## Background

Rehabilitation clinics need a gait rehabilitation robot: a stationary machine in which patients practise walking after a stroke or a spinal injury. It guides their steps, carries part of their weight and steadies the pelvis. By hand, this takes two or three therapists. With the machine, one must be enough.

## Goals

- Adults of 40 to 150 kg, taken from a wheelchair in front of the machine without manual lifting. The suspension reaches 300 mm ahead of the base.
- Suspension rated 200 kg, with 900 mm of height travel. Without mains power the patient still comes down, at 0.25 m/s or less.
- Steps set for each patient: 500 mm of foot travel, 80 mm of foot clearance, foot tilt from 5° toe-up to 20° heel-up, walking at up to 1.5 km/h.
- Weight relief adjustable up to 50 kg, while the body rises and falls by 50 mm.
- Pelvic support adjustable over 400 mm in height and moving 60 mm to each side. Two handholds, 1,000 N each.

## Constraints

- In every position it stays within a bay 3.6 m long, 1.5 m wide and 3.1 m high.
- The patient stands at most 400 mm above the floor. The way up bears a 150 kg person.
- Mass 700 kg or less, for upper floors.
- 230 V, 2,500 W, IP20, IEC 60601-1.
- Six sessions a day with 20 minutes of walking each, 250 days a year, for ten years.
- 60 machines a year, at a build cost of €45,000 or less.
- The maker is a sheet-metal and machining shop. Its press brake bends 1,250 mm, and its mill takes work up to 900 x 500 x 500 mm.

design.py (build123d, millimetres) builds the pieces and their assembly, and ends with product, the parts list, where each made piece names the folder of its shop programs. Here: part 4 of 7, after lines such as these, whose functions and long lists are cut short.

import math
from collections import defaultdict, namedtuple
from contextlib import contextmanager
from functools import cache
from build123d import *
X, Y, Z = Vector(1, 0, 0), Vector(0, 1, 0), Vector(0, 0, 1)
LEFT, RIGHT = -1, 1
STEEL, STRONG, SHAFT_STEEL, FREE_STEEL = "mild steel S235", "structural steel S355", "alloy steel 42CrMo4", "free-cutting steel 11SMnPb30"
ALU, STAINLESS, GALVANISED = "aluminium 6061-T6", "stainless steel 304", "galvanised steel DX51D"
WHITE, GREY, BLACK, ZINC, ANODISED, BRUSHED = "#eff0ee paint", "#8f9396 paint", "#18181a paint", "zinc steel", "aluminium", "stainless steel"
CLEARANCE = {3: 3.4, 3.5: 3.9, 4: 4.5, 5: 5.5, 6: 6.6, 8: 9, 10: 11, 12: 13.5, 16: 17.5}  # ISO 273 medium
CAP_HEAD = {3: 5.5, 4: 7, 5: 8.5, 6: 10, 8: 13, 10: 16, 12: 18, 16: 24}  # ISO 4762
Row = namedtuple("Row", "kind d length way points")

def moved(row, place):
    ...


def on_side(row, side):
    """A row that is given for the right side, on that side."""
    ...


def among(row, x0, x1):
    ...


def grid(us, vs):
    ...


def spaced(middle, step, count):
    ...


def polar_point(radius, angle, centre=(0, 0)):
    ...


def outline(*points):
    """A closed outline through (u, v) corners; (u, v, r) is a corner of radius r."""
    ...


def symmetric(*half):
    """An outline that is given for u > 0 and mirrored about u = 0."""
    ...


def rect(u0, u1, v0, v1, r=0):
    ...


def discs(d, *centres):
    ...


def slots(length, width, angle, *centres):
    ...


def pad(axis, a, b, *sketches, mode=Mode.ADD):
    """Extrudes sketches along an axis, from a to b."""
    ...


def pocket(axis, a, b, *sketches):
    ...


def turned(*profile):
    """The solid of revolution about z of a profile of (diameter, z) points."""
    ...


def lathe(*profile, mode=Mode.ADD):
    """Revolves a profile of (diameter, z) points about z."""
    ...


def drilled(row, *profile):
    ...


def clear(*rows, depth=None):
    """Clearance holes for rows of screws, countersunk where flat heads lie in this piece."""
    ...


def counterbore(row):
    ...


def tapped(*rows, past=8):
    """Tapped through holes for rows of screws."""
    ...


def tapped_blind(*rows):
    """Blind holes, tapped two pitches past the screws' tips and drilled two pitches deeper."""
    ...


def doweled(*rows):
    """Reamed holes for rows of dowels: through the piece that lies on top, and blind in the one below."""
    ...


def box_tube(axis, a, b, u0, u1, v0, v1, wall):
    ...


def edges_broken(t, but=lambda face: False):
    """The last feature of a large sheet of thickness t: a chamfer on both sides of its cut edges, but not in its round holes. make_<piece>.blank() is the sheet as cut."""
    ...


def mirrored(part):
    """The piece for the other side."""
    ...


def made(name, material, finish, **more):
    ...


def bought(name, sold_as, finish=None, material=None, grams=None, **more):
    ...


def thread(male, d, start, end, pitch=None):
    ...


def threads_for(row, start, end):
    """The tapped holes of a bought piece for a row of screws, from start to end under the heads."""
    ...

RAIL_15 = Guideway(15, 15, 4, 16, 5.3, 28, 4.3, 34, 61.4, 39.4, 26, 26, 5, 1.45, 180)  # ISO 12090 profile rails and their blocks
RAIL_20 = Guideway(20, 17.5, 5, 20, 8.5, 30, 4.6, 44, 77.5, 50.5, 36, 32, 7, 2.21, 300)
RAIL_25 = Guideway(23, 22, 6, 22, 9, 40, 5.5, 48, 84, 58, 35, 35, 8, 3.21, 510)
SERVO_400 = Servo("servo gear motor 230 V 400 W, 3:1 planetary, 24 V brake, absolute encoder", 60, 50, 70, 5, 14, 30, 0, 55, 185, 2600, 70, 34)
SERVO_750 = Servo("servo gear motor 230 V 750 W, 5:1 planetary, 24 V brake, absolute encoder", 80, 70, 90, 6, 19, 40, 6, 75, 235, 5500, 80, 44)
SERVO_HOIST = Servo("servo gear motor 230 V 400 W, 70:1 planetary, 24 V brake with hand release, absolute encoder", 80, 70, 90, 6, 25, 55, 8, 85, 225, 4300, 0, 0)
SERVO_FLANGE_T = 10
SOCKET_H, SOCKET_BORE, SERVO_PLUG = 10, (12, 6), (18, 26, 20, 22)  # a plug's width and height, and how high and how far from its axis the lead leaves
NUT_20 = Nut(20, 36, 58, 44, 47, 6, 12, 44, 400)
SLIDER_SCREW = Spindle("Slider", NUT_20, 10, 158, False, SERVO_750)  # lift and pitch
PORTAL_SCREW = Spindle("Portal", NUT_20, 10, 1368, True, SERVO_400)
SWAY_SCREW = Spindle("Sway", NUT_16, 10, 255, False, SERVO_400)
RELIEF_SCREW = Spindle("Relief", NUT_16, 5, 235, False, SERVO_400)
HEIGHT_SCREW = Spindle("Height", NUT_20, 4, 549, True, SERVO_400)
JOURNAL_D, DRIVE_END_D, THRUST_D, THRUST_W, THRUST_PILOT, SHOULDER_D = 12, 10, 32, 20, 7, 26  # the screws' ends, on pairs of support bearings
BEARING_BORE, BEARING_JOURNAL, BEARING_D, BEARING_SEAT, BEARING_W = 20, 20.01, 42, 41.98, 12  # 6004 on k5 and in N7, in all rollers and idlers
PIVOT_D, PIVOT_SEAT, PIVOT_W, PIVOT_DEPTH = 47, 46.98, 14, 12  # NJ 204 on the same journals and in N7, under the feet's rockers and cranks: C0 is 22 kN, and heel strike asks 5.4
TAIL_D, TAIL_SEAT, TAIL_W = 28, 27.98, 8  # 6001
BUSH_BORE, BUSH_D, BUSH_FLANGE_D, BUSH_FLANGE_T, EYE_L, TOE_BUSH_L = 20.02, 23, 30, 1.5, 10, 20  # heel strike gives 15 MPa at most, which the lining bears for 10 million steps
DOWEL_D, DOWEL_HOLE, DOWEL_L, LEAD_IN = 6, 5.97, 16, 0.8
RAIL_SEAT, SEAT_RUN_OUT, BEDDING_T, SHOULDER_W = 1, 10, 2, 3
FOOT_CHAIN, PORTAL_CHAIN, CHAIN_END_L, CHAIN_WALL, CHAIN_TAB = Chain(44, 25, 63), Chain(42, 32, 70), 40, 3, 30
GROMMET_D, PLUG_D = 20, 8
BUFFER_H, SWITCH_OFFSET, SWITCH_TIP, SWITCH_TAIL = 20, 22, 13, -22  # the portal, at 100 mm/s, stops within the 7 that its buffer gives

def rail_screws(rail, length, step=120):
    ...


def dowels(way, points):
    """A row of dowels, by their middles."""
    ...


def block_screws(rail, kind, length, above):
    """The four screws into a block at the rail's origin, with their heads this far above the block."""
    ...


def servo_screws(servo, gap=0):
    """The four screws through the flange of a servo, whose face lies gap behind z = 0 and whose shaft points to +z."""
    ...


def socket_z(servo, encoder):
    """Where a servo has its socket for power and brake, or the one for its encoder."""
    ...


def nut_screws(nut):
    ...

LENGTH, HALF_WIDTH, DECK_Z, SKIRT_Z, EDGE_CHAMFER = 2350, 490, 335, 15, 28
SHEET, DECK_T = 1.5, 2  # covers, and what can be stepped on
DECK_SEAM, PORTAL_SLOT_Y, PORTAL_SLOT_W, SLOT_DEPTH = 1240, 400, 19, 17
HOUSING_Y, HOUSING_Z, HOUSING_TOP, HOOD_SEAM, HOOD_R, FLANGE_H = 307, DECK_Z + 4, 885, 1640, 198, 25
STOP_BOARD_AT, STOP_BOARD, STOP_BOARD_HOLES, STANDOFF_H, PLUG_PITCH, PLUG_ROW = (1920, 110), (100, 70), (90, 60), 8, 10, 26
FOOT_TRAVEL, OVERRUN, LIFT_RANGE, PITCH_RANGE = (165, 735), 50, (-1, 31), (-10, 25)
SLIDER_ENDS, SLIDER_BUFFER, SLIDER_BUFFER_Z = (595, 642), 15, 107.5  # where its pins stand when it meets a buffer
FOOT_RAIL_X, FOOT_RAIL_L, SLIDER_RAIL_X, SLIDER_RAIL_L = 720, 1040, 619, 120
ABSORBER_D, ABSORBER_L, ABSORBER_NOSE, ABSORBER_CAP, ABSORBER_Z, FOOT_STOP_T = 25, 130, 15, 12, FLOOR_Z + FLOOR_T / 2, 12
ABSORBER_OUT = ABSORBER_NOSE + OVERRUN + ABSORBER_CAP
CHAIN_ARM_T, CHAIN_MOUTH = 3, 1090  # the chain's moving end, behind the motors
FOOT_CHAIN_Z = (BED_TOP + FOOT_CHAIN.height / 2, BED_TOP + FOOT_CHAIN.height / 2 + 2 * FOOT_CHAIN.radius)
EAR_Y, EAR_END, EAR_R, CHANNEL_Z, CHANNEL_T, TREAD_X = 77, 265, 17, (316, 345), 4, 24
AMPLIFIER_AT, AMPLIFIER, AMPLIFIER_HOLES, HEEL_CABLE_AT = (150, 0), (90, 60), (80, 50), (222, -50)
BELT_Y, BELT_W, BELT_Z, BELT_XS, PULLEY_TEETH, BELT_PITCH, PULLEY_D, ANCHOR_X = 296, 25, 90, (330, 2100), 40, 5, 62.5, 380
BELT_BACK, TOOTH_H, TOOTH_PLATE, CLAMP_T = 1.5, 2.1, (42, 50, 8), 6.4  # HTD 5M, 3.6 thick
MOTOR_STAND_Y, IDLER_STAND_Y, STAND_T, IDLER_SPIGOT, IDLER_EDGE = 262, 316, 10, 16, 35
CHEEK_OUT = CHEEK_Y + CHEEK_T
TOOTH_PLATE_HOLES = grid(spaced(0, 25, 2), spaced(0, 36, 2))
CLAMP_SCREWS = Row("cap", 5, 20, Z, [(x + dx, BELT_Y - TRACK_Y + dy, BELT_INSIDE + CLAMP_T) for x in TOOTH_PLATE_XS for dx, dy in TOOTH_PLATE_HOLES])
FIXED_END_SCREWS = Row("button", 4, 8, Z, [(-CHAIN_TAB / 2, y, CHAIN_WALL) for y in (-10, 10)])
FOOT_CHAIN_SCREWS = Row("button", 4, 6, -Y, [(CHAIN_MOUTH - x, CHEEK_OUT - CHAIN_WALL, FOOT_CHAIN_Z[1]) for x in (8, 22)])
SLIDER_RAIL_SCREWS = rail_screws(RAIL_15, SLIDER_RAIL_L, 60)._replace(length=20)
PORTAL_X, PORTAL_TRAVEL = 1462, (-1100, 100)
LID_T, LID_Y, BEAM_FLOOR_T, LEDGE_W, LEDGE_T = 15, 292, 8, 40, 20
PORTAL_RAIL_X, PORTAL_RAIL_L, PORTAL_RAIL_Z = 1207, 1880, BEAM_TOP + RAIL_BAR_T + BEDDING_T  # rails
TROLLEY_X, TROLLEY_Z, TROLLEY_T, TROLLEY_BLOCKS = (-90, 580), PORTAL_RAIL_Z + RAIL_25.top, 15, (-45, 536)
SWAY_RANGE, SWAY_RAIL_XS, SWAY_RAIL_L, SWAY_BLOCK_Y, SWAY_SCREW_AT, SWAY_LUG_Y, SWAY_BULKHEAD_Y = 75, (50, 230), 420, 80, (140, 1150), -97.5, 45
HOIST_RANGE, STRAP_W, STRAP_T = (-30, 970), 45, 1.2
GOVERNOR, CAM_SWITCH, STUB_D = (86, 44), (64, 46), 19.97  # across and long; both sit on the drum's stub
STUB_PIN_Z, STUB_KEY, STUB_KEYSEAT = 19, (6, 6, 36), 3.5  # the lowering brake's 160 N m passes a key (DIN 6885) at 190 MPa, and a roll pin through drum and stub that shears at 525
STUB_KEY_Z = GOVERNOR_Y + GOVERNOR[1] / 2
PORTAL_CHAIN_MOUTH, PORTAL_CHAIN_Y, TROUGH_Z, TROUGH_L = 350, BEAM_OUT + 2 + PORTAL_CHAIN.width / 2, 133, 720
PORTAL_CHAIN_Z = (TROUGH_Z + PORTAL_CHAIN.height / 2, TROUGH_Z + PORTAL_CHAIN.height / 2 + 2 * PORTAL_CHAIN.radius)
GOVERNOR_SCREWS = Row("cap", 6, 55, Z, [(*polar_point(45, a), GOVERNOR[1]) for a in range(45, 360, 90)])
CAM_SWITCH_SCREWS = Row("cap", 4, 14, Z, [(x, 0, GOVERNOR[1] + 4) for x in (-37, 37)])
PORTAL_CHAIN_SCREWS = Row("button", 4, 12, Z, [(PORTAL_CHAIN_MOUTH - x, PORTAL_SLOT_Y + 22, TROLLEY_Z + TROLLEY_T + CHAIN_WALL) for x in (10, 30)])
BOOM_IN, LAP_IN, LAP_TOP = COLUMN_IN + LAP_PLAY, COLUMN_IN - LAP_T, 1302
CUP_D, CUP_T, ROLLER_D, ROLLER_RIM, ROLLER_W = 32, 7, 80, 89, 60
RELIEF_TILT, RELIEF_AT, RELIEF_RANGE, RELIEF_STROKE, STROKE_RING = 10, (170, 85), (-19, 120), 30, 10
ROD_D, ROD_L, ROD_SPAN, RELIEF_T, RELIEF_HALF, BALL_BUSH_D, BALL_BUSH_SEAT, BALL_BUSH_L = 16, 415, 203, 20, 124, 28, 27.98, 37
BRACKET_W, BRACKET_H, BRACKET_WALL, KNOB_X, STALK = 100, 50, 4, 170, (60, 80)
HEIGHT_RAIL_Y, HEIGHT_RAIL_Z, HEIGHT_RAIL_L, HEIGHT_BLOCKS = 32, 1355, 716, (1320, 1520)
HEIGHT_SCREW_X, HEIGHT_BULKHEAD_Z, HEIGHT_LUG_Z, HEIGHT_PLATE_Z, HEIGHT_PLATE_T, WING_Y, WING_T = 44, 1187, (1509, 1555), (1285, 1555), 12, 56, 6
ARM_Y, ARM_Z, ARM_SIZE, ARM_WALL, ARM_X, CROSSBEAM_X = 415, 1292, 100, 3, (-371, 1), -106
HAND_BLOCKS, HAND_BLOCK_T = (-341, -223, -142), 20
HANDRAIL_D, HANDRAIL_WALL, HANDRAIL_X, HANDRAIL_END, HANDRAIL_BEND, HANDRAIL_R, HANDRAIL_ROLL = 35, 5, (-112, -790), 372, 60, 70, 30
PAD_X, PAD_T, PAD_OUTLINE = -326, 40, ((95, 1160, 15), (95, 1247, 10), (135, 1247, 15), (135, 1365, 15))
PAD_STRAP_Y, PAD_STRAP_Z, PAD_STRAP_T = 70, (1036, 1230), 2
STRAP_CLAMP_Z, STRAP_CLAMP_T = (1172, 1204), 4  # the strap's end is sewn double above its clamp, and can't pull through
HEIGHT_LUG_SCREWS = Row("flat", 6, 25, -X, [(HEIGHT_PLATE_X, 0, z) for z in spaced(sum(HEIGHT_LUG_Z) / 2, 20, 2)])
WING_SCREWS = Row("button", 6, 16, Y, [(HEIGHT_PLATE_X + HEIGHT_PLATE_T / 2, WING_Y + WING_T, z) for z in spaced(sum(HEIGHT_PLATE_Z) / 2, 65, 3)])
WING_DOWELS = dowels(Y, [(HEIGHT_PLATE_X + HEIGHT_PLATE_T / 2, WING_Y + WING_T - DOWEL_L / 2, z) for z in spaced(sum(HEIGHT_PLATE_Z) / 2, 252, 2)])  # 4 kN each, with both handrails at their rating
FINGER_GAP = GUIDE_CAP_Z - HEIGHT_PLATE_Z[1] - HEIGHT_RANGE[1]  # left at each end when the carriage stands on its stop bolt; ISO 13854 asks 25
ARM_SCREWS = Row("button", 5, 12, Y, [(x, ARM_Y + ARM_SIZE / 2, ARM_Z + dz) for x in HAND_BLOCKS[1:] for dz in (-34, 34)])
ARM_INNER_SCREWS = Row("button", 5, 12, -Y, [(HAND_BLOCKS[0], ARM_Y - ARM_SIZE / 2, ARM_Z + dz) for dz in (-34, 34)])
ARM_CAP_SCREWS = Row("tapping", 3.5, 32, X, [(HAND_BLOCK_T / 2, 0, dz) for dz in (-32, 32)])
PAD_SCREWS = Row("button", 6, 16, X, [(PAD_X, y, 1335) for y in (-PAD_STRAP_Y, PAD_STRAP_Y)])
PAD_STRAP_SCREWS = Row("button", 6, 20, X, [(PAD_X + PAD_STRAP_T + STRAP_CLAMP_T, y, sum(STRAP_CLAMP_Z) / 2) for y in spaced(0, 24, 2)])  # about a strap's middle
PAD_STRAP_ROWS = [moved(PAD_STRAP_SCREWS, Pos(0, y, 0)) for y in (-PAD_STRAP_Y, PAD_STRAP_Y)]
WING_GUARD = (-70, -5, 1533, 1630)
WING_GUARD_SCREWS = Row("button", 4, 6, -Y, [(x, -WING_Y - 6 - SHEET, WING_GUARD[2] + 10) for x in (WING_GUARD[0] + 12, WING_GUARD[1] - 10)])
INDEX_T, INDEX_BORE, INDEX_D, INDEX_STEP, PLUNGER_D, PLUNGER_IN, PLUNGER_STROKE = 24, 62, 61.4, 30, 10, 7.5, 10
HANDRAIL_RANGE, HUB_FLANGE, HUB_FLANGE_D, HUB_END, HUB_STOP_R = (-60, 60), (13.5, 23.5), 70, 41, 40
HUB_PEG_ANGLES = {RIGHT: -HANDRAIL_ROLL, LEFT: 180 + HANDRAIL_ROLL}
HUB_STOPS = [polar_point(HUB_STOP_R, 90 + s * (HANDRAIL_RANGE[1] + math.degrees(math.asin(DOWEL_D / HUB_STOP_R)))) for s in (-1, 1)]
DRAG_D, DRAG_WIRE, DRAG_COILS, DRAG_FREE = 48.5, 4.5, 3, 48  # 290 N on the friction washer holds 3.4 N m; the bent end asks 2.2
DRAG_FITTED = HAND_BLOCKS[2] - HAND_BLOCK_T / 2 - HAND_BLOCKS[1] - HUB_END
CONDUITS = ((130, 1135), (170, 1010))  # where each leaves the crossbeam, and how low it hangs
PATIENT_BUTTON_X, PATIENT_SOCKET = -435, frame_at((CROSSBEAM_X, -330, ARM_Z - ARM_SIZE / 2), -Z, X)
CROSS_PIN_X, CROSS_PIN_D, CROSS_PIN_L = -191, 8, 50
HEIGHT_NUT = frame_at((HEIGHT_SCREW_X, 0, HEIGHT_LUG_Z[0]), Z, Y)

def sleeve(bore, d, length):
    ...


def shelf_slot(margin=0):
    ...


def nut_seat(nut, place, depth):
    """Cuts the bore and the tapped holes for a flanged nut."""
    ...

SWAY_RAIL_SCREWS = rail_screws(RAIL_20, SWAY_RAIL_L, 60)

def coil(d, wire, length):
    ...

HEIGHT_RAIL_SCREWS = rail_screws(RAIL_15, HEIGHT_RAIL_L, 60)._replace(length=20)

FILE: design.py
@made("Height lug", ALU, ANODISED)
def make_height_lug():
    x, front = HEIGHT_SCREW_X, -RAIL_15.top
    with BuildPart() as lug:
        pad("z", *HEIGHT_LUG_Z, outline((front, -12), (x - 28, -12, 6), (x - 28, -28, 8), (x + 28, -28, 8), (x + 28, 28, 8), (x - 28, 28, 8), (x - 28, 12, 6), (front, 12)))
        nut_seat(NUT_20, HEIGHT_NUT, HEIGHT_LUG_Z[1] - HEIGHT_LUG_Z[0])
        tapped_blind(HEIGHT_LUG_SCREWS)
    return lug.part


ARM_LOW, ARM_TOP, ARM_IN = ARM_Z - ARM_SIZE / 2, ARM_Z + ARM_SIZE / 2, ARM_Y - ARM_SIZE / 2
CROSSBEAM_FACES = CROSSBEAM_X - ARM_SIZE / 2, CROSSBEAM_X + ARM_SIZE / 2


@made("Carriage wing", STRONG, WHITE)
@edges_broken(WING_T)
def make_carriage_wing():
    back, top = CROSSBEAM_FACES[1], HEIGHT_PLATE_Z[1]
    with BuildPart() as wing:
        pad("y", WING_Y, WING_Y + WING_T, outline((back, ARM_LOW + 6), (back + 40, ARM_LOW + 6, 6), (21, ARM_TOP, 10), (21, top, 6), (back - 15, top, 6), (back - 15, ARM_TOP), (back, ARM_TOP)))
        clear(WING_SCREWS)
        tapped(on_side(WING_GUARD_SCREWS, LEFT))
        doweled(WING_DOWELS)
    return wing.part


@made("Wing guard", STAINLESS, BRUSHED)
def make_wing_guard():
    y = WING_GUARD_SCREWS.points[0][1]
    with BuildPart() as guard:
        pad("y", y, y + SHEET, rect(*WING_GUARD, 4))
        clear(WING_GUARD_SCREWS)
    return guard.part


@made("Crossbeam", STEEL, WHITE)
def make_crossbeam():
    with BuildPart() as beam:
        box_tube("y", -ARM_IN, ARM_IN, *CROSSBEAM_FACES, ARM_LOW, ARM_TOP, ARM_WALL)
        pocket("z", ARM_LOW, ARM_Z, discs(25, *[(CROSSBEAM_X, y) for y, _ in CONDUITS]), discs(12, tuple(PATIENT_SOCKET.position)[:2]))  # the conduits, and M12 x 1 for the socket
    return beam.part


@made("Arm right", STEEL, WHITE)
def make_arm_right():
    with BuildPart() as arm:
        box_tube("x", *ARM_X, ARM_IN, ARM_IN + ARM_SIZE, ARM_LOW, ARM_TOP, ARM_WALL)
        clear(ARM_SCREWS, ARM_INNER_SCREWS)
        pocket("z", ARM_LOW, ARM_Z, discs(CLEARANCE[16], (HAND_BLOCKS[1], ARM_Y)), discs(CLEARANCE[12], (CROSS_PIN_X, ARM_Y + 28)))  # for the plunger, and to drive the cross pin
    return arm.part


@made("Arm left", STEEL, WHITE)
def make_arm_left():
    return mirrored(make_arm_right())


@made("Pad stalk", STEEL, GREY)
def make_pad_stalk():
    with BuildPart() as stalk:
        box_tube("x", PAD_X, CROSSBEAM_FACES[0], *spaced(0, STALK[0], 2), *spaced(ARM_Z, STALK[1], 2), ARM_WALL)
    return stalk.part


@made("Pad plate", STEEL, BLACK)
def make_pad_plate():
    with BuildPart() as plate:
        pad("x", PAD_X - 4, PAD_X, symmetric(*PAD_OUTLINE))
        clear(PAD_SCREWS, *PAD_STRAP_ROWS)
        pocket("x", PAD_X - 4, PAD_X, discs(6, (0, ARM_Z)))  # vents the stalk
    return plate.part


def hand_block(thickness, bore):
    """Slides into an arm and lies against the wall on +y; origin on the handrail's axis."""
    half = ARM_SIZE / 2 - ARM_WALL
    pad("x", -thickness / 2, thickness / 2, rect(0.6 - half, half, 0.3 - half, half - 0.3, 5))
    pocket("x", -thickness, thickness, discs(bore))
    tapped_blind(moved(among(ARM_SCREWS, HAND_BLOCKS[1], HAND_BLOCKS[1]), Pos(-HAND_BLOCKS[1], -ARM_Y, -ARM_Z)))


@made("Hand block", "acetal (POM)", "black plastic")
def make_hand_block():
    with BuildPart() as block:
        hand_block(HAND_BLOCK_T, HANDRAIL_D + 0.3)
        clear(ARM_CAP_SCREWS)
    return block.part


@made("Index block", STRONG, ZINC)
def make_index_block():
    with BuildPart() as block:
        hand_block(INDEX_T, INDEX_BORE)
        pocket("z", -ARM_SIZE, ARM_SIZE, discs(16))  # M16 x 1.5 above and below, so that it suits both arms
        pocket("x", -INDEX_T, INDEX_T, discs(DOWEL_HOLE, *HUB_STOPS))
    return block.part


def hub_peg(side):
    return dowels(Vector(polar_point(1, HUB_PEG_ANGLES[side])), [(*polar_point(HUB_FLANGE_D / 2, HUB_PEG_ANGLES[side]), sum(HUB_FLANGE) / 2)])

@made("Index hub", "steel C45", ZINC)
def make_index_hub():
    """Pinned to the handrail. The plunger springs into the next countersunk hole, and a peg in the flange ends the swing. Origin in the index block."""
    bore, d, deep = HANDRAIL_D + 0.2, PLUNGER_D + 0.2, PLUNGER_IN + 1
    hole = Pos(INDEX_D / 2, 0, 0) * Rot(0, 90, 0) * turned((0, 1), (d + 4.2, 1), (d, -1.1), (d, -deep), (0, -deep - 0.3 * d))
    with BuildPart() as hub:
        lathe((bore, -INDEX_T / 2), (INDEX_D - 2, -INDEX_T / 2), (INDEX_D, 1 - INDEX_T / 2), (INDEX_D, HUB_FLANGE[0]), (HUB_FLANGE_D, HUB_FLANGE[0]), (HUB_FLANGE_D, HUB_FLANGE[1]),
              (CROSS_PIN_L, HUB_FLANGE[1]), (CROSS_PIN_L, HUB_END), (bore, HUB_END))
        with PolarLocations(0, 360 // INDEX_STEP):
            add(hole, mode=Mode.SUBTRACT)
        pocket("x", -INDEX_D, INDEX_D, discs(CROSS_PIN_D, (0, CROSS_PIN_X - HAND_BLOCKS[1])))
        doweled(hub_peg(LEFT), hub_peg(RIGHT))
    return hub.part


@made("Drag spring", "spring steel", "blackened steel")
def make_drag_spring():  # presses the hub on its friction washer
    return coil(DRAG_D, DRAG_WIRE, DRAG_FITTED)


@made("Arm cap", "PA12", "#d9dad8 paint")
def make_arm_cap():  # origin on the handrail's axis, in the middle of the first hand block
    half, mouth, spigot = ARM_SIZE / 2, ARM_X[0] - HAND_BLOCKS[0], ARM_SIZE / 2 - ARM_WALL - 0.4
    with BuildPart() as cap:
        loft([Plane.YZ.offset(mouth - 5) * rect(-half, half, -half, half, 6), Plane.YZ.offset(mouth - 30) * rect(-23, 23, -23, 23, 6)], ruled=True)
        pad("x", mouth - 5, mouth, rect(-half, half, -half, half, 6))
        pad("x", mouth, -HAND_BLOCK_T / 2, rect(-spigot, spigot, -spigot, spigot, 4))
        pocket("x", mouth - 30, 0, discs(HANDRAIL_D + 1))
        pocket("x", mouth, 0, *[rect(*sorted((s * 21, s * (spigot - 3))), 3 - spigot, spigot - 3, 3) for s in (1, -1)])
        drilled(ARM_CAP_SCREWS, (0, 0), (2.7, 0), (2.7, -35), (0, -35))
    return cap.part


HANDRAIL_LEG = HANDRAIL_R * math.tan(math.radians(HANDRAIL_BEND / 2))
HANDRAIL_WAY = Vector(-math.cos(math.radians(HANDRAIL_BEND)), 0, math.sin(math.radians(HANDRAIL_BEND)))
HANDRAIL_TIP = Vector(HANDRAIL_X[1], 0, 0) + HANDRAIL_WAY * HANDRAIL_END


@made("Handrail", STRONG, BLACK)
def make_handrail():
    with BuildPart() as rail:
        with BuildLine() as path:
            FilletPolyline((HANDRAIL_X[0], 0, 0), (HANDRAIL_X[1], 0, 0), HANDRAIL_TIP, radius=HANDRAIL_R)
        with BuildSketch(Plane.YZ.offset(HANDRAIL_X[0])):
            Circle(HANDRAIL_D / 2)
            Circle(HANDRAIL_D / 2 - HANDRAIL_WALL, mode=Mode.SUBTRACT)
        sweep(path=path.line)
        pocket("z", -HANDRAIL_D, HANDRAIL_D, discs(CROSS_PIN_D, (CROSS_PIN_X, 0)))
    return rail.part


@made("Pelvic strap", "fabric", "#141416 fabric")
def make_pelvic_strap():
    with BuildPart() as strap:
        pad("x", PAD_X, PAD_X + PAD_STRAP_T, rect(-STRAP_W / 2, STRAP_W / 2, *PAD_STRAP_Z, 3))
        clear(PAD_STRAP_SCREWS)
    return strap.part


@made("Strap hem", "fabric", "#141416 fabric")
def make_strap_hem():
    with BuildPart() as hem:
        pad("x", PAD_X + PAD_STRAP_T, PAD_X + 2 * PAD_STRAP_T, rect(-STRAP_W / 2, STRAP_W / 2, STRAP_CLAMP_Z[1], PAD_STRAP_Z[1], 3))
    return hem.part


@made("Strap clamp", STEEL, BLACK)
def make_strap_clamp():  # two screws at 4 kN grip the whole width of the strap with 4 kN
    with BuildPart() as clamp:
        pad("x", PAD_X + PAD_STRAP_T, PAD_X + PAD_STRAP_T + STRAP_CLAMP_T, rect(*spaced(0, STRAP_W + 3, 2), *STRAP_CLAMP_Z, 3))
        clear(PAD_STRAP_SCREWS)
    return clamp.part


# ================================================================ CIRCUIT BOARDS


def board(size, holes):
    with BuildPart() as pcb:
        pad("z", 0, 1.6, rect(-size[0] / 2, size[0] / 2, -size[1] / 2, size[1] / 2))
        pocket("z", 0, 1.6, discs(3.2, *grid(spaced(0, holes[0], 2), spaced(0, holes[1], 2))))
    return pcb.part


@made("Amplifier board", "FR4", "green")
def make_amplifier_board():
    return board(AMPLIFIER, AMPLIFIER_HOLES)


@made("Stop board", "FR4", "green")
def make_stop_board():
    return board(STOP_BOARD, STOP_BOARD_HOLES)


# ================================================================ BOUGHT: FASTENERS AND BEARINGS


def hexagon(across_flats):
    return outline(*[polar_point(across_flats / math.sqrt(3), a) for a in range(0, 360, 60)])


@cache
def make_screw(kind, d, length):
    shank = [(0, -length), (d - 1.2, -length), (d, 0.6 - length)]
    with BuildPart() as screw:
        if kind == "cap":
            top = d
            lathe(*shank, (d, 0), (CAP_HEAD[d], 0), (CAP_HEAD[d], 0.9 * d), (0.9 * CAP_HEAD[d], d), (0, d))
        elif kind == "button":
            top, head = 0.55 * d, 1.9 * d if d < 6 else 1.75 * d
            lathe(*shank, (d, 0), (head, 0), (head, 0.15 * top), (0.9 * head, 0.4 * top), (0.4 * head, top), (0, top))
        elif kind == "flat":
            top = 0
            lathe(*shank, (d, -0.62 * d), (2.24 * d, 0), (0, 0))
        elif kind == "set":
            top = 0
            lathe(*shank, (d, 0), (0, 0))
        elif kind == "hex":
            lathe(*shank, (d, 0), (0, 0))
            pad("z", 0, 0.63 * d, hexagon(CAP_HEAD[d]))
            return screw.part
        else:
            top = 2.9
            lathe((0, -length), (0.7, -length), (d, 2.8 - length), (d, 0), (6.6, 0), (6.6, 1.7), (4.5, top), (0, top))
        pocket("z", top - 0.35 * d, top, hexagon(d * {"cap": 0.8, "set": 0.5}.get(kind, 0.6)))
    return screw.part


@bought("Weld nut", "weld nut DIN 929 M5", "bright steel", "steel", 1.5, threads=[thread(False, 5, (0, 0, 0), (0, 0, -4))])
def make_weld_nut():
    with BuildPart() as nut:
        pad("z", -4, 0, hexagon(10))
        pocket("z", -4, 0, discs(5))
    return nut.part


def plain_nut(d, across_flats, height):
    with BuildPart() as nut:
        pad("z", 0, height, hexagon(across_flats))
        pocket("z", 0, height, discs(d))
    return nut.part


@bought("Inlet nut", "ISO4032 M4")
def make_inlet_nut():
    return plain_nut(4, 7, 3.2)


@bought("Earth nut", "ISO4032 M5")
def make_earth_nut():
    return plain_nut(5, 8, 4.7)


@bought("Earth stud", "earthing weld stud M5 x 10 with a 16 flange", "copper", "steel", 3, threads=[thread(True, 5, (0, 0, 11), (0, 0, 1))])
def make_earth_stud():
    with BuildPart() as stud:
        lathe((0, 0), (16, 0), (16, 1), (5, 1), (5, 10.5), (4, 11), (0, 11))
    return stud.part


@bought("Transformer nut", "ISO4032 M6")
def make_transformer_nut():
    return plain_nut(6, 10, 5.2)


@bought("Jack nut", "ISO4032 M6")
def make_jack_nut():
    return plain_nut(6, 10, 5.2)


@bought("Absorber nut", "thin lock nut M25 x 1.5", "blackened steel", "steel", 25, threads=[thread(False, ABSORBER_D, (0, 0, 0), (0, 0, 8), 1.5)])
def make_absorber_nut():
    return plain_nut(ABSORBER_D, 32, 8)


@bought("Sensor nut", "thin lock nut M12 x 1", "nickel", "brass", 5, threads=[thread(False, 12, (0, 0, 0), (0, 0, 4), 1)])
def make_sensor_nut():
    return plain_nut(12, 17, 4)


@bought("Lock washer", "serrated lock washer DIN 6798 A 5.3", ZINC, "spring steel", 0.3)
def make_lock_washer():
    with BuildPart() as washer:
        lathe((5.3, 0), (10, 0), (10, 1), (5.3, 1))
    return washer.part


@bought("Earth lug", "crimp ring lug DIN 46234 5-2.5", "nickel", "copper", 1.5)
def make_earth_lug():
    with BuildPart() as lug:
        pad("z", 0, 1, discs(10), rect(0, 9, -2.5, 2.5))
        pad("z", 0, 4, rect(8, 16, -2.5, 2.5))
        pocket("z", 0, 1, discs(5.3))
    return lug.part


def grommet(wall):
    d = GROMMET_D
    with BuildPart() as part:
        lathe((d - 4, -1.5), (d, -1.5), (d + 1, 0), (d, 0), (d, wall), (d + 3, wall), (d + 3, wall + 1.5), (d - 4, wall + 1.5))
    return part.part


@bought("Grommet", "cable grommet for a 20 hole in a 4 wall", "black rubber", "rubber", 2)
def make_grommet():
    return grommet(CHANNEL_T)


@bought("Deep grommet", "cable grommet for a 20 hole in an 8 wall", "black rubber", "rubber", 3)
def make_deep_grommet():
    return grommet(BEAM_FLOOR_T)


@bought("Slot lining", "edge protection strip for 4 mm sheet, 1190 long", "black rubber", "rubber EPDM", 35)
def make_slot_lining():
    top = HOUSING_Z - DECK_Z
    with BuildPart() as lining:
        pad("z", -1.5, 0, shelf_slot(0.5))
        pad("z", 0, top, shelf_slot())
        pad("z", top, top + 1.5, shelf_slot(3))
        pocket("z", -1.5, top + 1.5, shelf_slot(-1.5))
    return lining.part


@bought("Foot nut", "ISO4032 M12")
def make_foot_nut():
    with BuildPart() as nut:
        pad("z", 0, 10.8, hexagon(18))
        lathe((12, 0), (18, 0), (21, 1.2), (21, 9.6), (18, 10.8), (12, 10.8), mode=Mode.INTERSECT)
    return nut.part


EXTERNAL_CIRCLIP_T = 1.2  # ring thickness
EXTERNAL_CIRCLIP_LUG = 4  # height of the lugs, across the ring
EXTERNAL_CIRCLIP_B = 2.6  # ring's width opposite the gap
EXTERNAL_CIRCLIP_HOLE = 2  # plier holes
EXTERNAL_CIRCLIP_WIDE = 4  # width of a lug, along the ring
EXTERNAL_CIRCLIP_GROOVE = 19  # groove diameter
EXTERNAL_CIRCLIP_GAP = 3.6  # gap between the lugs, fitted


@bought("Circlip", "shaft circlip DIN 471 20 x 1.2, groove 19 x 1.3", "blackened spring steel", "spring steel", 1.308)
def make_external_circlip_ring():
    inner = EXTERNAL_CIRCLIP_GROOVE / 2  # it sits on the groove's floor
    across = EXTERNAL_CIRCLIP_GAP / 2 + EXTERNAL_CIRCLIP_WIDE / 2  # from the middle to a plier hole
    with BuildPart() as ring:
        with BuildSketch() as flat:
            with Locations((0, 0.2 * EXTERNAL_CIRCLIP_B)):
                Circle(inner + 0.8 * EXTERNAL_CIRCLIP_B)  # off centre: the ring thins towards its lugs
            with Locations((-across, -0.6 * inner), (across, -0.6 * inner)):
                Rectangle(EXTERNAL_CIRCLIP_WIDE, inner + EXTERNAL_CIRCLIP_LUG, align=(Align.CENTER, Align.MAX))
            Circle(inner + EXTERNAL_CIRCLIP_LUG, mode=Mode.INTERSECT)
            Circle(inner, mode=Mode.SUBTRACT)
            Rectangle(EXTERNAL_CIRCLIP_GAP, inner + 2 * EXTERNAL_CIRCLIP_LUG, align=(Align.CENTER, Align.MAX), mode=Mode.SUBTRACT)
            fillet(flat.vertices(), 0.15 * EXTERNAL_CIRCLIP_B)
            down = math.sqrt((inner + EXTERNAL_CIRCLIP_LUG - EXTERNAL_CIRCLIP_HOLE) ** 2 - across**2)
            with Locations((-across, -down), (across, -down)):
                Circle(EXTERNAL_CIRCLIP_HOLE / 2, mode=Mode.SUBTRACT)  # for the pliers
        extrude(amount=EXTERNAL_CIRCLIP_T)
    return ring.part


@bought("Cross pin", "roll pin 8 x 50 to ISO 8752, 42 kN in double shear", "blackened steel", "spring steel", 11)
def make_cross_pin():  # as fitted; it is 8.8 across when free
    d, half = CROSS_PIN_D, CROSS_PIN_L / 2
    with BuildPart() as part:
        lathe((d - 3, -half), (d - 1.5, -half), (d, 1.8 - half), (d, half - 1.8), (d - 1.5, half), (d - 3, half))
        pocket("z", -half, half, rect(-0.5, 0.5, -d, 0))
    return part.part


@bought("Standoff", "brass spacer M3 x 8, male and female", "brass", "brass", 1.8,
        threads=[thread(True, 3, (0, 0, -0.75), (0, 0, -6)), thread(False, 3, (0, 0, STANDOFF_H), (0, 0, 2))])
def make_standoff():
    with BuildPart() as standoff:
        pad("z", 0, STANDOFF_H, hexagon(5.5))
        pad("z", -6, 0, discs(3))
        pocket("z", 2, STANDOFF_H, discs(3))
    return standoff.part


@bought("Stroke screw", "shoulder screw 10 x 60, M8, ISO 7379, 12.9", "blackened steel", "alloy steel 12.9", 51, threads=[thread(True, 8, (0, 0, -2.8), (0, 0, -13))])
def make_stroke_screw():
    head = RELIEF_T + RELIEF_STROKE + STROKE_RING
    with BuildPart() as screw:
        lathe((0, -13), (8, -13), (8, -2.8), (6.25, -2.8), (6.25, 0), (10, 0), (10, head), (16, head), (16, head + 7), (0, head + 7))
        pocket("z", head + 3, head + 7, hexagon(5))
    return screw.part


@bought("Setting stop", "shoulder screw 13 x 120, M10, ISO 7379, 12.9", "blackened steel", "alloy steel 12.9", 150, threads=[thread(True, 10, (0, 0, -3.7), (0, 0, -16))])
def make_setting_stop():  # hangs under the setting plate, and lands on a stroke screw's head at the highest relief
    head = 120
    with BuildPart() as screw:
        lathe((0, -16), (10, -16), (10, -3.7), (7.9, -3.7), (7.9, 0), (13, 0), (13, head), (18, head), (18, head + 9), (0, head + 9))
        pocket("z", head + 4, head + 9, hexagon(6))
    return screw.part


def ring(bore, d, width):
    with BuildPart() as part:
        lathe((bore, 0), (d, 0), (d, width), (bore, width))
    return part.part


@bought("Stroke ring", "urethane buffer ring 10 x 20 x 10, 90 Shore A", "#b3402a rubber", "TPU", 3)
def make_stroke_ring():
    return ring(10.3, 20, STROKE_RING)


@bought("Idler washer", "heavy washer DIN 7349 10.5", ZINC, "steel", 13)
def make_idler_washer():
    return ring(10.5, 25, 4)


@bought("Friction washer", "friction disc 62 x 70 x 1.5, dry lining", "#4a3f35 plastic", "phenolic laminate", 3)
def make_friction_washer():
    return ring(INDEX_D + 0.3, HUB_FLANGE_D, HUB_FLANGE[0] - INDEX_T / 2)


@bought("Bearing inner", "BEARING 6004")
def make_bearing_inner():
    return ring(BEARING_BORE, 27, BEARING_W)


@bought("Bearing outer", "BEARING 6004")
def make_bearing_outer():
    return ring(27.6, BEARING_D, BEARING_W)


@bought("Tail bearing inner", "BEARING 6001")
def make_tail_bearing_inner():
    return ring(JOURNAL_D, 17.1, TAIL_W)


@bought("Tail bearing outer", "BEARING 6001")
def make_tail_bearing_outer():
    return ring(17.7, TAIL_D, TAIL_W)


THRUST_BEARING = "matched pair of ball screw support bearings, 60 degrees, sealed, 12 x 32 x 20, 21 kN static", "bright steel", "bearing steel"


@bought("Thrust bearing inner", *THRUST_BEARING, 25)
def make_thrust_bearing_inner():
    return ring(JOURNAL_D, 18.5, THRUST_W)


@bought("Thrust bearing outer", *THRUST_BEARING, 48)
def make_thrust_bearing_outer():
    return ring(19.1, THRUST_D, THRUST_W)


PIVOT_BEARING = "cylindrical roller bearing NJ 204 E, 20 x 47 x 14, C0 22 kN, packed with grease"


@bought("Pivot bearing inner", PIVOT_BEARING, "bright steel", "bearing steel", 30)
def make_pivot_bearing_inner():  # its rib lies against the shaft's shoulder, so a pair locates the shaft both ways
    return ring(BEARING_BORE, 29.4, PIVOT_W)


@bought("Pivot bearing outer", PIVOT_BEARING, "bright steel", "bearing steel", 80)
def make_pivot_bearing_outer():
    return ring(30, PIVOT_D, PIVOT_W)


def flanged_bush(length):
    """Origin under the flange; drawn as pressed into its H7 eye, 0.05 smaller than it is sold"""
    with BuildPart() as bush:
        lathe((BUSH_BORE, -length), (BUSH_D, -length), (BUSH_D, 0), (BUSH_FLANGE_D, 0), (BUSH_FLANGE_D, BUSH_FLANGE_T), (BUSH_BORE, BUSH_FLANGE_T))
    return bush.part


@bought("Bush", "flanged composite bush 20 x 23 x 11.5, flange 30", "grey steel", "steel, bronze and PTFE", 11)
def make_bush():
    return flanged_bush(EYE_L)


@bought("Toe bush", "flanged composite bush 20 x 23 x 21.5, flange 30", "grey steel", "steel, bronze and PTFE", 19)
def make_toe_bush():
    return flanged_bush(TOE_BUSH_L)


# ================================================================ BOUGHT: GUIDES


def rail_section(rail, play=0):
    half, waist, h = rail.width / 2 + play, 0.365 * rail.width + play, rail.height
    return symmetric((half, -play), (half, 0.45 * h), (waist, 0.58 * h), (waist, 0.68 * h), (half, 0.8 * h), (half, h + play))


def profile_rail(rail, length, screws):
    with BuildPart() as bar:
        pad("x", -length / 2, length / 2, rail_section(rail))
        counterbore(screws._replace(length=rail.height))
    return bar.part


def rail_block(rail):
    with BuildPart() as block:
        pad("x", -rail.steel_l / 2, rail.steel_l / 2, rect(-rail.block_w / 2, rail.block_w / 2, rail.gap, rail.top))
        pad("x", -rail.block_l / 2, rail.block_l / 2, rect(0.5 - rail.block_w / 2, rail.block_w / 2 - 0.5, rail.gap, rail.top - 1))
        pocket("x", -rail.block_l, rail.block_l, rail_section(rail, 0.05))
        pocket("z", rail.top - rail.deep, rail.top, discs(rail.screw, *[p[:2] for p in block_screws(rail, "cap", 0, 0).points]))
    return block.part


def sold_as_rail(name, rail, length, block=False):
    sold_as = f"profile rail and carriage {5 * round(rail.width / 5)}, standard, {length} long"
    if block:
        return bought(name, sold_as, "ground steel", "bearing steel", rail.block_grams, threads=threads_for(block_screws(rail, "cap", 0, 0), 0, rail.deep))
    return bought(name, sold_as, "ground steel", "bearing steel", round(rail.kg_m * length))


FOOT_RAIL_SCREWS, PORTAL_RAIL_SCREWS = rail_screws(RAIL_20, FOOT_RAIL_L), rail_screws(RAIL_25, PORTAL_RAIL_L)
BEDDING = "filled epoxy levelling resin, poured in place", "#4c4f52 plastic", "resin"


def bedding(rail, length, screws):
    """A rail's cast seat, with its shoulder on +y. Origin under the rail."""
    side, edge = rail.width / 2, rail.width / 2 + SHOULDER_W
    with BuildPart() as seat:
        pad("x", -length / 2, length / 2, outline((-edge, -BEDDING_T), (edge, -BEDDING_T), (edge, BEDDING_T), (side, BEDDING_T), (side, 0), (-edge, 0)))
        clear(screws)
    return seat.part


@bought("Foot bedding", *BEDDING, 100)
def make_foot_bedding():
    return bedding(RAIL_20, FOOT_RAIL_L, FOOT_RAIL_SCREWS)


@bought("Portal bedding", *BEDDING, 200)
def make_portal_bedding():
    return bedding(RAIL_25, PORTAL_RAIL_L, PORTAL_RAIL_SCREWS)


@bought("Sway bedding", *BEDDING, 40)
def make_sway_bedding():
    return bedding(RAIL_20, SWAY_RAIL_L, SWAY_RAIL_SCREWS)


@sold_as_rail("Foot rail", RAIL_20, FOOT_RAIL_L)
def make_foot_rail():
    return profile_rail(RAIL_20, FOOT_RAIL_L, FOOT_RAIL_SCREWS)


@sold_as_rail("Foot block", RAIL_20, FOOT_RAIL_L, block=True)
def make_foot_block():
    return rail_block(RAIL_20)


@sold_as_rail("Slider rail", RAIL_15, SLIDER_RAIL_L)
def make_slider_rail():
    return profile_rail(RAIL_15, SLIDER_RAIL_L, SLIDER_RAIL_SCREWS)


@sold_as_rail("Slider block", RAIL_15, SLIDER_RAIL_L, block=True)
def make_slider_block():
    return rail_block(RAIL_15)


@sold_as_rail("Portal rail", RAIL_25, PORTAL_RAIL_L)
def make_portal_rail():
    return profile_rail(RAIL_25, PORTAL_RAIL_L, PORTAL_RAIL_SCREWS)


@sold_as_rail("Portal block", RAIL_25, PORTAL_RAIL_L, block=True)
def make_portal_block():
    return rail_block(RAIL_25)


@sold_as_rail("Sway rail", RAIL_20, SWAY_RAIL_L)
def make_sway_rail():
    return profile_rail(RAIL_20, SWAY_RAIL_L, SWAY_RAIL_SCREWS)


@sold_as_rail("Sway block", RAIL_20, SWAY_RAIL_L, block=True)
def make_sway_block():
    return rail_block(RAIL_20)


@sold_as_rail("Height rail", RAIL_15, HEIGHT_RAIL_L)
def make_height_rail():
    return profile_rail(RAIL_15, HEIGHT_RAIL_L, HEIGHT_RAIL_SCREWS)


@sold_as_rail("Height block", RAIL_15, HEIGHT_RAIL_L, block=True)
def make_height_block():
    return rail_block(RAIL_15)


@bought("Relief rod", f"hardened and ground guide shaft {ROD_D} h6 x {ROD_L}", "ground steel", "hardened shaft steel", 640)
def make_relief_rod():
    with BuildPart() as rod:
        lathe((0, 0), (ROD_D - 1.6, 0), (ROD_D, 0.8), (ROD_D, ROD_L - 0.8), (ROD_D - 1.6, ROD_L), (0, ROD_L))
    return rod.part


@bought("Ball bush", "linear ball bush 16 x 28 x 37, standard, 774 N", "bright steel", "bearing steel", 69)
def make_ball_bush():
    return sleeve(ROD_D + 0.04, BALL_BUSH_D, BALL_BUSH_L)


@bought("Buffer", "rubber stop buffer 20 x 20, stud M6 x 10", "black rubber", "rubber on steel", 14, threads=[thread(True, 6, (0, 0, 0), (0, 0, -STAND_T))])
def make_buffer():
    with BuildPart() as buffer:
        lathe((0, -STAND_T), (6, -STAND_T), (6, 0), (20, 0), (20, BUFFER_H, 2), (0, BUFFER_H))
    return buffer.part


@bought("Slider buffer", "urethane stop buffer 15 x 15, stud M5 x 8", "#b3402a rubber", "TPU on steel", 7, threads=[thread(True, 5, (0, 0, 0), (0, 0, -8))])
def make_slider_buffer():
    with BuildPart() as buffer:
        lathe((0, -8), (5, -8), (5, 0), (SLIDER_BUFFER, 0), (SLIDER_BUFFER, SLIDER_BUFFER, 1), (0, SLIDER_BUFFER))
    return buffer.part


@bought("Stop bolt", "steel stop bolt 16 x 28 with a urethane face, stud M6 x 10", "blackened steel", "steel", 42, threads=[thread(True, 6, (0, 0, 0), (0, 0, -STAND_T))])
def make_stop_bolt():
    with BuildPart() as bolt:
        lathe((0, -STAND_T), (6, -STAND_T), (6, 0), (16, 0), (16, FINGER_GAP, 1), (0, FINGER_GAP))
    return bolt.part


# The carriage, 53 kg at 2 m/s with its motor still pushing, brings 160 J: over the stroke that is 3.2 kN, or 4 g at the foot.
ABSORBER = "hydraulic shock absorber M25 x 1.5, 50 stroke, 200 J, self-compensating, with return spring and cap"


@bought("Absorber", ABSORBER, "blackened steel", "steel", 340, threads=[thread(True, ABSORBER_D, (0, 0, ABSORBER_NOSE), (0, 0, ABSORBER_NOSE - ABSORBER_L), 1.5)])
def make_absorber():  # origin on the face of its lug
    nose, back = ABSORBER_NOSE, ABSORBER_NOSE - ABSORBER_L
    with BuildPart() as body:
        lathe((0, back), (ABSORBER_D, back), (ABSORBER_D, nose), (8.05, nose), (8.05, 0), (16.05, 0), (16.05, -OVERRUN - 12), (0, -OVERRUN - 12))
    return body.part


@bought("Absorber rod", ABSORBER, "bright steel", "steel", 50)
def make_absorber_rod():
    cap = ABSORBER_OUT - ABSORBER_CAP
    with BuildPart() as rod:
        lathe((0, -10), (16, -10), (16, 0), (8, 0), (8, cap), (20, cap), (20, ABSORBER_OUT, 2), (0, ABSORBER_OUT))
    return rod.part


def sold_as_chain(name, chain, stroke, grams):
    """The two end brackets, with their combs for the cables' ties; the links between them are drawn with the cables."""
    inside = f"{chain.width - 2 * CHAIN_WALL} x {chain.height - 2 * CHAIN_WALL}"
    return bought(name, f"energy chain {inside} inside, radius {chain.radius}, for {stroke} of travel, with end brackets and strain relief", "black plastic", "pa6, glass-filled", grams)


def chain_link(chain, y=0, z=0):
    """A bracket's mouth lies at x = 0, and the chain leaves it toward +x."""
    pad("x", 0, CHAIN_END_L, rect(*spaced(y, chain.width, 2), *spaced(z, chain.height, 2)))
    pocket("x", 0, CHAIN_END_L, rect(*spaced(y, chain.width - 2 * CHAIN_WALL, 2), *spaced(z, chain.height - 2 * CHAIN_WALL, 2)))


def fixed_end(chain):
    with BuildPart() as end:
        chain_link(chain, z=chain.height / 2)
        pad("z", 0, CHAIN_WALL, rect(-CHAIN_TAB, 0, *spaced(0, chain.width, 2)))
        clear(FIXED_END_SCREWS)
    return end.part


FOOT_STROKE, PORTAL_STROKE = FOOT_TRAVEL[1] - FOOT_TRAVEL[0] + 2 * OVERRUN, PORTAL_TRAVEL[1] - PORTAL_TRAVEL[0]


@sold_as_chain("Foot chain", FOOT_CHAIN, FOOT_STROKE, 60)
def make_foot_chain():
    return fixed_end(FOOT_CHAIN)


@sold_as_chain("Foot chain end", FOOT_CHAIN, FOOT_STROKE, 60)
def make_foot_chain_end():  # origin in its mouth; its tab lies on +y
    y = FOOT_CHAIN.width / 2
    with BuildPart() as end:
        chain_link(FOOT_CHAIN)
        pad("y", y - CHAIN_WALL, y, rect(-CHAIN_TAB, 0, *spaced(0, FOOT_CHAIN.height, 2)))
        clear(moved(FOOT_CHAIN_SCREWS, Pos(-CHAIN_MOUTH, y - CHEEK_OUT, -FOOT_CHAIN_Z[1])))
    return end.part


@sold_as_chain("Portal chain", PORTAL_CHAIN, PORTAL_STROKE, 60)
def make_portal_chain():
    return fixed_end(PORTAL_CHAIN)


@sold_as_chain("Portal chain end", PORTAL_CHAIN, PORTAL_STROKE, 60)
def make_portal_chain_end():  # origin on the floor, under its front end
    top = TROLLEY_Z + TROLLEY_T
    with BuildPart() as end:
        chain_link(PORTAL_CHAIN, PORTAL_CHAIN_Y, PORTAL_CHAIN_Z[1])
        pad("z", top, top + CHAIN_WALL, rect(0, CHAIN_END_L, PORTAL_SLOT_Y + 14, PORTAL_CHAIN_Y - PORTAL_CHAIN.width / 2))
        clear(moved(PORTAL_CHAIN_SCREWS, Pos(CHAIN_END_L - PORTAL_CHAIN_MOUTH, 0, 0)))
    return end.part


@bought("Levelling foot", "low machine foot M12, 50 across and 15 high, 450 kg", "black plastic", "steel and pa6", 70, threads=[thread(True, 12, (0, 0, 15), (0, 0, 65))])
def make_levelling_foot():
    with BuildPart() as foot:
        lathe((0, 0), (50, 0), (50, 4), (22, 10), (12, 10), (12, 65), (0, 65))
        pad("z", 10, 15, hexagon(14))
    return foot.part

# ================================================================ BOUGHT: DRIVES


def key_section(servo, play=0):
    return rect(0, servo.shaft / 2 + 2.5 + play, -servo.key / 2, servo.key / 2)


def servo_case(servo):
    half, corner = servo.flange / 2, servo.circle / 2 - CAP_HEAD[servo.screw] / 2 - 0.6
    cut = corner * math.sqrt(2) - half
    with BuildPart() as case:
        pad("z", -SERVO_FLANGE_T, 0, rect(-half, half, -half, half, 4))
        pad("z", 0, 3, discs(servo.pilot))
        pad("z", -servo.gear_length, 0, discs(2 * corner - 1))
        pad("z", -servo.length, -servo.gear_length, symmetric((cut, -half), (half, -cut), (half, cut), (cut, half)))
        pad("x", 0, half + SOCKET_H, rect(-10, 10, 12 - servo.length, 52 - servo.length, 3))
        pocket("x", half + SOCKET_H - SOCKET_BORE[1], half + SOCKET_H, discs(SOCKET_BORE[0], *[(0, socket_z(servo, encoder)) for encoder in (False, True)]))
        if servo is SERVO_HOIST:
            pad("x", -half - 10, 0, rect(-6, 6, 12 - servo.length, 24 - servo.length, 2))  # the brake's release lever
        pocket("z", -20, 3, discs(servo.shaft + 0.1))
        clear(servo_screws(servo))
    return case.part


def servo_output(servo):
    with BuildPart() as output:
        lathe((0, -19.9), (servo.shaft, -19.9), (servo.shaft, servo.shaft_length - 0.8), (servo.shaft - 1.6, servo.shaft_length), (0, servo.shaft_length))
        if servo.key:
            pad("z", 19, servo.shaft_length - 2, key_section(servo))
    return output.part


def sold_as_servo(name, servo):
    output = round(0.006 * servo.shaft ** 2 * (servo.shaft_length + 20))
    if name.endswith("output"):
        return bought(name, servo.name, "bright steel", "steel", output)
    return bought(name, servo.name, "black paint", "steel and aluminium", servo.grams - output)


@sold_as_servo("Small servo", SERVO_400)
def make_small_servo():
    return servo_case(SERVO_400)


@sold_as_servo("Small servo output", SERVO_400)
def make_small_servo_output():
    return servo_output(SERVO_400)


@sold_as_servo("Large servo", SERVO_750)
def make_large_servo():
    return servo_case(SERVO_750)


@sold_as_servo("Large servo output", SERVO_750)
def make_large_servo_output():
    return servo_output(SERVO_750)


@sold_as_servo("Hoist servo", SERVO_HOIST)
def make_hoist_servo():
    return servo_case(SERVO_HOIST)


@sold_as_servo("Hoist servo output", SERVO_HOIST)
def make_hoist_servo_output():
    return servo_output(SERVO_HOIST)


@bought("Servo plug", "keyed right-angle push-pull servo plug, size 15", "#2c2f33 plastic", "pa6 and brass", 25)
def make_servo_plug():  # origin on its socket's face
    width, height, lead, reach = SERVO_PLUG
    with BuildPart() as plug:
        pad("z", -SOCKET_BORE[1], 0, discs(SOCKET_BORE[0]))
        pad("z", 0, height, rect(-width / 2, width / 2, -width / 2, width / 2, 4))
        pad("x", 0, reach, discs(11, (0, lead)))
    return plug.part


# Should the motor's brake be opened, or its gear or key fail, this brake on the drum itself lets the patient down at 0.17 m/s. The drive turns the drum at 30 rpm, and runs free of it.
LOWERING_BRAKE = "geared centrifugal lowering brake, 160 N m, grips from 45 rpm, clamp hub for a 20 shaft"
CAM_LIMIT = "geared cam limit switch for 6 turns, two NC contacts, 24 V, clamp hub for a 20 shaft"


@bought("Lowering brake", LOWERING_BRAKE, "grey paint", "steel and aluminium", 1500, threads=threads_for(CAM_SWITCH_SCREWS, 4, 16))
def make_lowering_brake():
    half, length = GOVERNOR[0] / 2, GOVERNOR[1]
    with BuildPart() as case:
        pad("z", 0, length, rect(-half, half, -half, half, 8))
        pocket("z", 0, length, discs(34.1))
        pocket("z", length - 12, length, discs(CAM_SWITCH_SCREWS.d, *[p[:2] for p in CAM_SWITCH_SCREWS.points]))
        clear(GOVERNOR_SCREWS)
    return case.part


@bought("Lowering brake hub", LOWERING_BRAKE, "bright steel", "steel", 200)
def make_lowering_brake_hub():
    with BuildPart() as hub:
        add(sleeve(STUB_D, 34, GOVERNOR[1] - 2))
        pocket("z", 0, GOVERNOR[1], rect(0, STUB_D / 2 - STUB_KEYSEAT + STUB_KEY[1] + 0.3, -STUB_KEY[0] / 2, STUB_KEY[0] / 2))
    return hub.part

@bought("Stub key", "parallel key DIN 6885 A 6 x 6 x 36", "bright steel", "steel C45", 10)
def make_stub_key():  # origin as the drum's
    width, height, length = STUB_KEY
    with BuildPart() as key:
        pad("x", STUB_D / 2 - STUB_KEYSEAT, STUB_D / 2 - STUB_KEYSEAT + height, slots(length, width, 90, (0, STUB_KEY_Z)))
    return key.part


@bought("Cam switch", CAM_LIMIT, "#f0c419 plastic", "pa6", 230)
def make_cam_switch():  # origin as the lowering brake's
    start = GOVERNOR[1]
    with BuildPart() as case:
        pad("z", start, start + CAM_SWITCH[1], discs(CAM_SWITCH[0]))
        pad("z", start, start + 4, rect(-GOVERNOR[0] / 2, GOVERNOR[0] / 2, -8, 8, 3))
        pocket("z", start, start + 16, discs(30.1))
        clear(CAM_SWITCH_SCREWS)
    return case.part


@bought("Cam switch hub", CAM_LIMIT, "bright steel", "steel", 40)
def make_cam_switch_hub():
    return sleeve(STUB_D, 30, 14)


@bought("Release knob", "brake release cable with red pull knob and return spring, M12 x 1", "#d5321f plastic", "steel and pa6", 60, threads=[thread(True, 12, (0, 0, 0), (0, 0, -12), 1)])
def make_release_knob():
    with BuildPart() as knob:
        lathe((0, -12), (12, -12), (12, 0), (18, 0), (18, 6), (10, 6), (10, 16), (34, 20, 2), (34, 30, 4), (0, 30))
    return knob.part


@bought("Load pin", "load pin 20 x 126, 10 kN, 24 V, 0 to 10 V, M10 in both ends", "stainless steel", "stainless steel", 330,
        threads=[thread(False, 10, (0, 0, s * LAP_IN), (0, 0, s * (LAP_IN - 22))) for s in (-1, 1)])
def make_load_pin():  # the fixed roller's axle: it weighs the patient, and finds overload and a slack strap
    with BuildPart() as pin:
        lathe((0, 22 - LAP_IN), (10, 22 - LAP_IN), (10, -LAP_IN), (BEARING_BORE - 1, -LAP_IN), (BEARING_BORE, 0.5 - LAP_IN), (BEARING_BORE, ROLLER_W / 2), (SHOULDER_D, ROLLER_W / 2),
              (SHOULDER_D, LAP_IN), (10, LAP_IN), (10, LAP_IN - 22), (0, LAP_IN - 22))
    return pin.part


THRUST_END, LOCK_NUT_H, DRIVE_END, COUPLING_START = THRUST_PILOT - THRUST_W, 8, -36, -23
JOURNAL_END = THRUST_END - LOCK_NUT_H - 1


def coupling(servo):
    end, middle = -44 - servo.shaft, DRIVE_END - 2
    with BuildPart() as part:
        lathe((DRIVE_END_D, COUPLING_START), (servo.coupling, COUPLING_START), (servo.coupling, middle + 2), (servo.coupling - 4, middle + 2), (servo.coupling - 4, middle - 2),
              (servo.coupling, middle - 2), (servo.coupling, end), (servo.shaft, end), (servo.shaft, middle), (DRIVE_END_D, middle))
        if servo.key:
            pocket("z", end, middle - 2, key_section(servo, 0.3))
    return part.part


@bought("Small coupling", "jaw coupling with clamp hubs, 34 x 35, bores 10 and 14", "aluminium", "aluminium and TPU", 70)
def make_small_coupling():
    return coupling(SERVO_400)


@bought("Large coupling", "jaw coupling with clamp hubs, 44 x 40, bores 10 and 19 with keyway", "aluminium", "aluminium and TPU", 140)
def make_large_coupling():
    return coupling(SERVO_750)


@bought("Lock nut", "precision lock nut M12 x 1", "blackened steel", "steel", 15, threads=[thread(False, 12, (0, 0, 0), (0, 0, -LOCK_NUT_H), 1)])
def make_lock_nut():
    with BuildPart() as nut:
        lathe((JOURNAL_D, 0), (18, 0), (22, -1), (22, -LOCK_NUT_H), (JOURNAL_D, -LOCK_NUT_H))
        pad("z", -LOCK_NUT_H, 0, rect(-9.5, 9.5, -9.5, 9.5), mode=Mode.INTERSECT)
    return nut.part


def spindle_shaft(spindle):
    d, end = spindle.nut.d, THRUST_PILOT + spindle.length
    tail = [(16, end), (JOURNAL_D, end), (JOURNAL_D, end + TAIL_W - 0.5), (JOURNAL_D - 1, end + TAIL_W), (0, end + TAIL_W)] if spindle.tail else [(d - 2, end), (0, end)]
    with BuildPart() as shaft:
        lathe((0, DRIVE_END), (DRIVE_END_D, DRIVE_END), (DRIVE_END_D, JOURNAL_END), (JOURNAL_D, JOURNAL_END), (JOURNAL_D, THRUST_PILOT), (d - 2, THRUST_PILOT), (d, THRUST_PILOT + 1), (d, end - 2), *tail)
    return shaft.part


def spindle_nut(spindle):
    nut = spindle.nut
    with BuildPart() as part:
        lathe((nut.d + 0.2, -nut.flange_t), (nut.flange, -nut.flange_t), (nut.flange, 0), (nut.body, 0), (nut.body, nut.body_l - 0.8), (nut.body - 1.6, nut.body_l), (nut.d + 0.2, nut.body_l))
        pad("z", -nut.flange_t, nut.body_l, rect(-nut.flats / 2, nut.flats / 2, -nut.flange, nut.flange), mode=Mode.INTERSECT)
        clear(nut_screws(nut))
    return part.part


def sold_as_spindle(spindle, part):
    kind = "trapezoidal lead screw" if spindle is HEIGHT_SCREW else "ball screw"
    sold_as = f"{kind} and nut {spindle.nut.d} x {spindle.lead}, thread {spindle.length} long" + ", 15 kN static" * (spindle is SLIDER_SCREW)
    if part == "nut":
        return bought(f"{spindle.name} nut", sold_as, "grey steel", "bronze" if spindle is HEIGHT_SCREW else "bearing steel", spindle.nut.grams)
    grams = round(0.0055 * spindle.nut.d ** 2 * spindle.length + 30)
    return bought(f"{spindle.name} spindle", sold_as, "bright steel", "bearing steel", grams, threads=[thread(True, 12, (0, 0, JOURNAL_END), (0, 0, THRUST_END + 1), 1)])


@sold_as_spindle(SLIDER_SCREW, "spindle")
def make_slider_spindle():
    return spindle_shaft(SLIDER_SCREW)


@sold_as_spindle(SLIDER_SCREW, "nut")
def make_slider_nut():
    return spindle_nut(SLIDER_SCREW)


@sold_as_spindle(PORTAL_SCREW, "spindle")
def make_portal_spindle():
    return spindle_shaft(PORTAL_SCREW)


@sold_as_spindle(PORTAL_SCREW, "nut")
def make_portal_nut():
    return spindle_nut(PORTAL_SCREW)


@sold_as_spindle(SWAY_SCREW, "spindle")
def make_sway_spindle():
    return spindle_shaft(SWAY_SCREW)


@sold_as_spindle(SWAY_SCREW, "nut")
def make_sway_nut():
    return spindle_nut(SWAY_SCREW)


@sold_as_spindle(RELIEF_SCREW, "spindle")
def make_relief_spindle():
    return spindle_shaft(RELIEF_SCREW)


@sold_as_spindle(RELIEF_SCREW, "nut")
def make_relief_nut():
    return spindle_nut(RELIEF_SCREW)


@sold_as_spindle(HEIGHT_SCREW, "spindle")
def make_height_spindle():
    return spindle_shaft(HEIGHT_SCREW)


@sold_as_spindle(HEIGHT_SCREW, "nut")
def make_height_nut():
    return spindle_nut(HEIGHT_SCREW)


PULLEY_MIDDLE, PULLEY_HUB = BELT_Y - MOTOR_STAND_Y, 44  # in the frame of its motor
PULLEY_SCREW = Row("set", 5, 12, Y, [(0, SERVO_750.shaft / 2 + 12, 15)])


@bought("Drive pulley", "timing pulley HTD 5M, 40 teeth, 25 mm belt, bore 19, keyway", "aluminium", "aluminium 6061", 230, threads=threads_for(PULLEY_SCREW, 0, 12))
def make_drive_pulley():
    low, top, bore = PULLEY_MIDDLE - BELT_W / 2 - 1, PULLEY_MIDDLE + BELT_W / 2 + 1, SERVO_750.shaft
    with BuildPart() as pulley:
        lathe((bore, 11), (PULLEY_HUB, 11), (PULLEY_HUB, low - 1.5), (70, low - 1.5), (70, low), (PULLEY_D, low), (PULLEY_D, top), (70, top), (70, top + 1.5), (bore, top + 1.5))
        pocket("z", low, top, discs(3.1, *[polar_point(PULLEY_D / 2 - 0.6, 360 * k / PULLEY_TEETH) for k in range(PULLEY_TEETH)]))
        pocket("z", 0, top + 2, key_section(SERVO_750, 0.3))
        pocket("y", 0, PULLEY_HUB, discs(5, (0, 15)))
    return pulley.part


@bought("Belt", "timing belt HTD 5M, 25 wide, polyurethane with steel cords, 3740 long", "black rubber", "polyurethane", 440, flexible=True)
def make_belt():
    span, middle, d = BELT_XS[1] - BELT_XS[0], (sum(BELT_XS) / 2, BELT_Z), PULLEY_D + 2 * BELT_BACK
    with BuildPart() as belt:
        pad("y", -BELT_W / 2, BELT_W / 2, slots(span + d, d, 0, middle))
        pocket("y", -BELT_W, BELT_W, slots(span + PULLEY_D, PULLEY_D, 0, middle))
    return belt.part


@bought("Tooth plate", "toothed clamp plate HTD 5M for a 25 belt, 42 x 50 x 8", "aluminium", "aluminium 6061", 38)
def make_tooth_plate():  # origin on the tips of its teeth
    length, width, t = TOOTH_PLATE
    with BuildPart() as plate:
        pad("z", -t, 0, rect(*spaced(0, length, 2), *spaced(0, width, 2)))
        pocket("y", -width, width, slots(2 * TOOTH_H + 0.2, 3.3, 90, *[(x, 0) for x in spaced(0, BELT_PITCH, 8)]))
        pocket("z", -t, 0, discs(CLEARANCE[CLAMP_SCREWS.d], *TOOTH_PLATE_HOLES))
    return plate.part
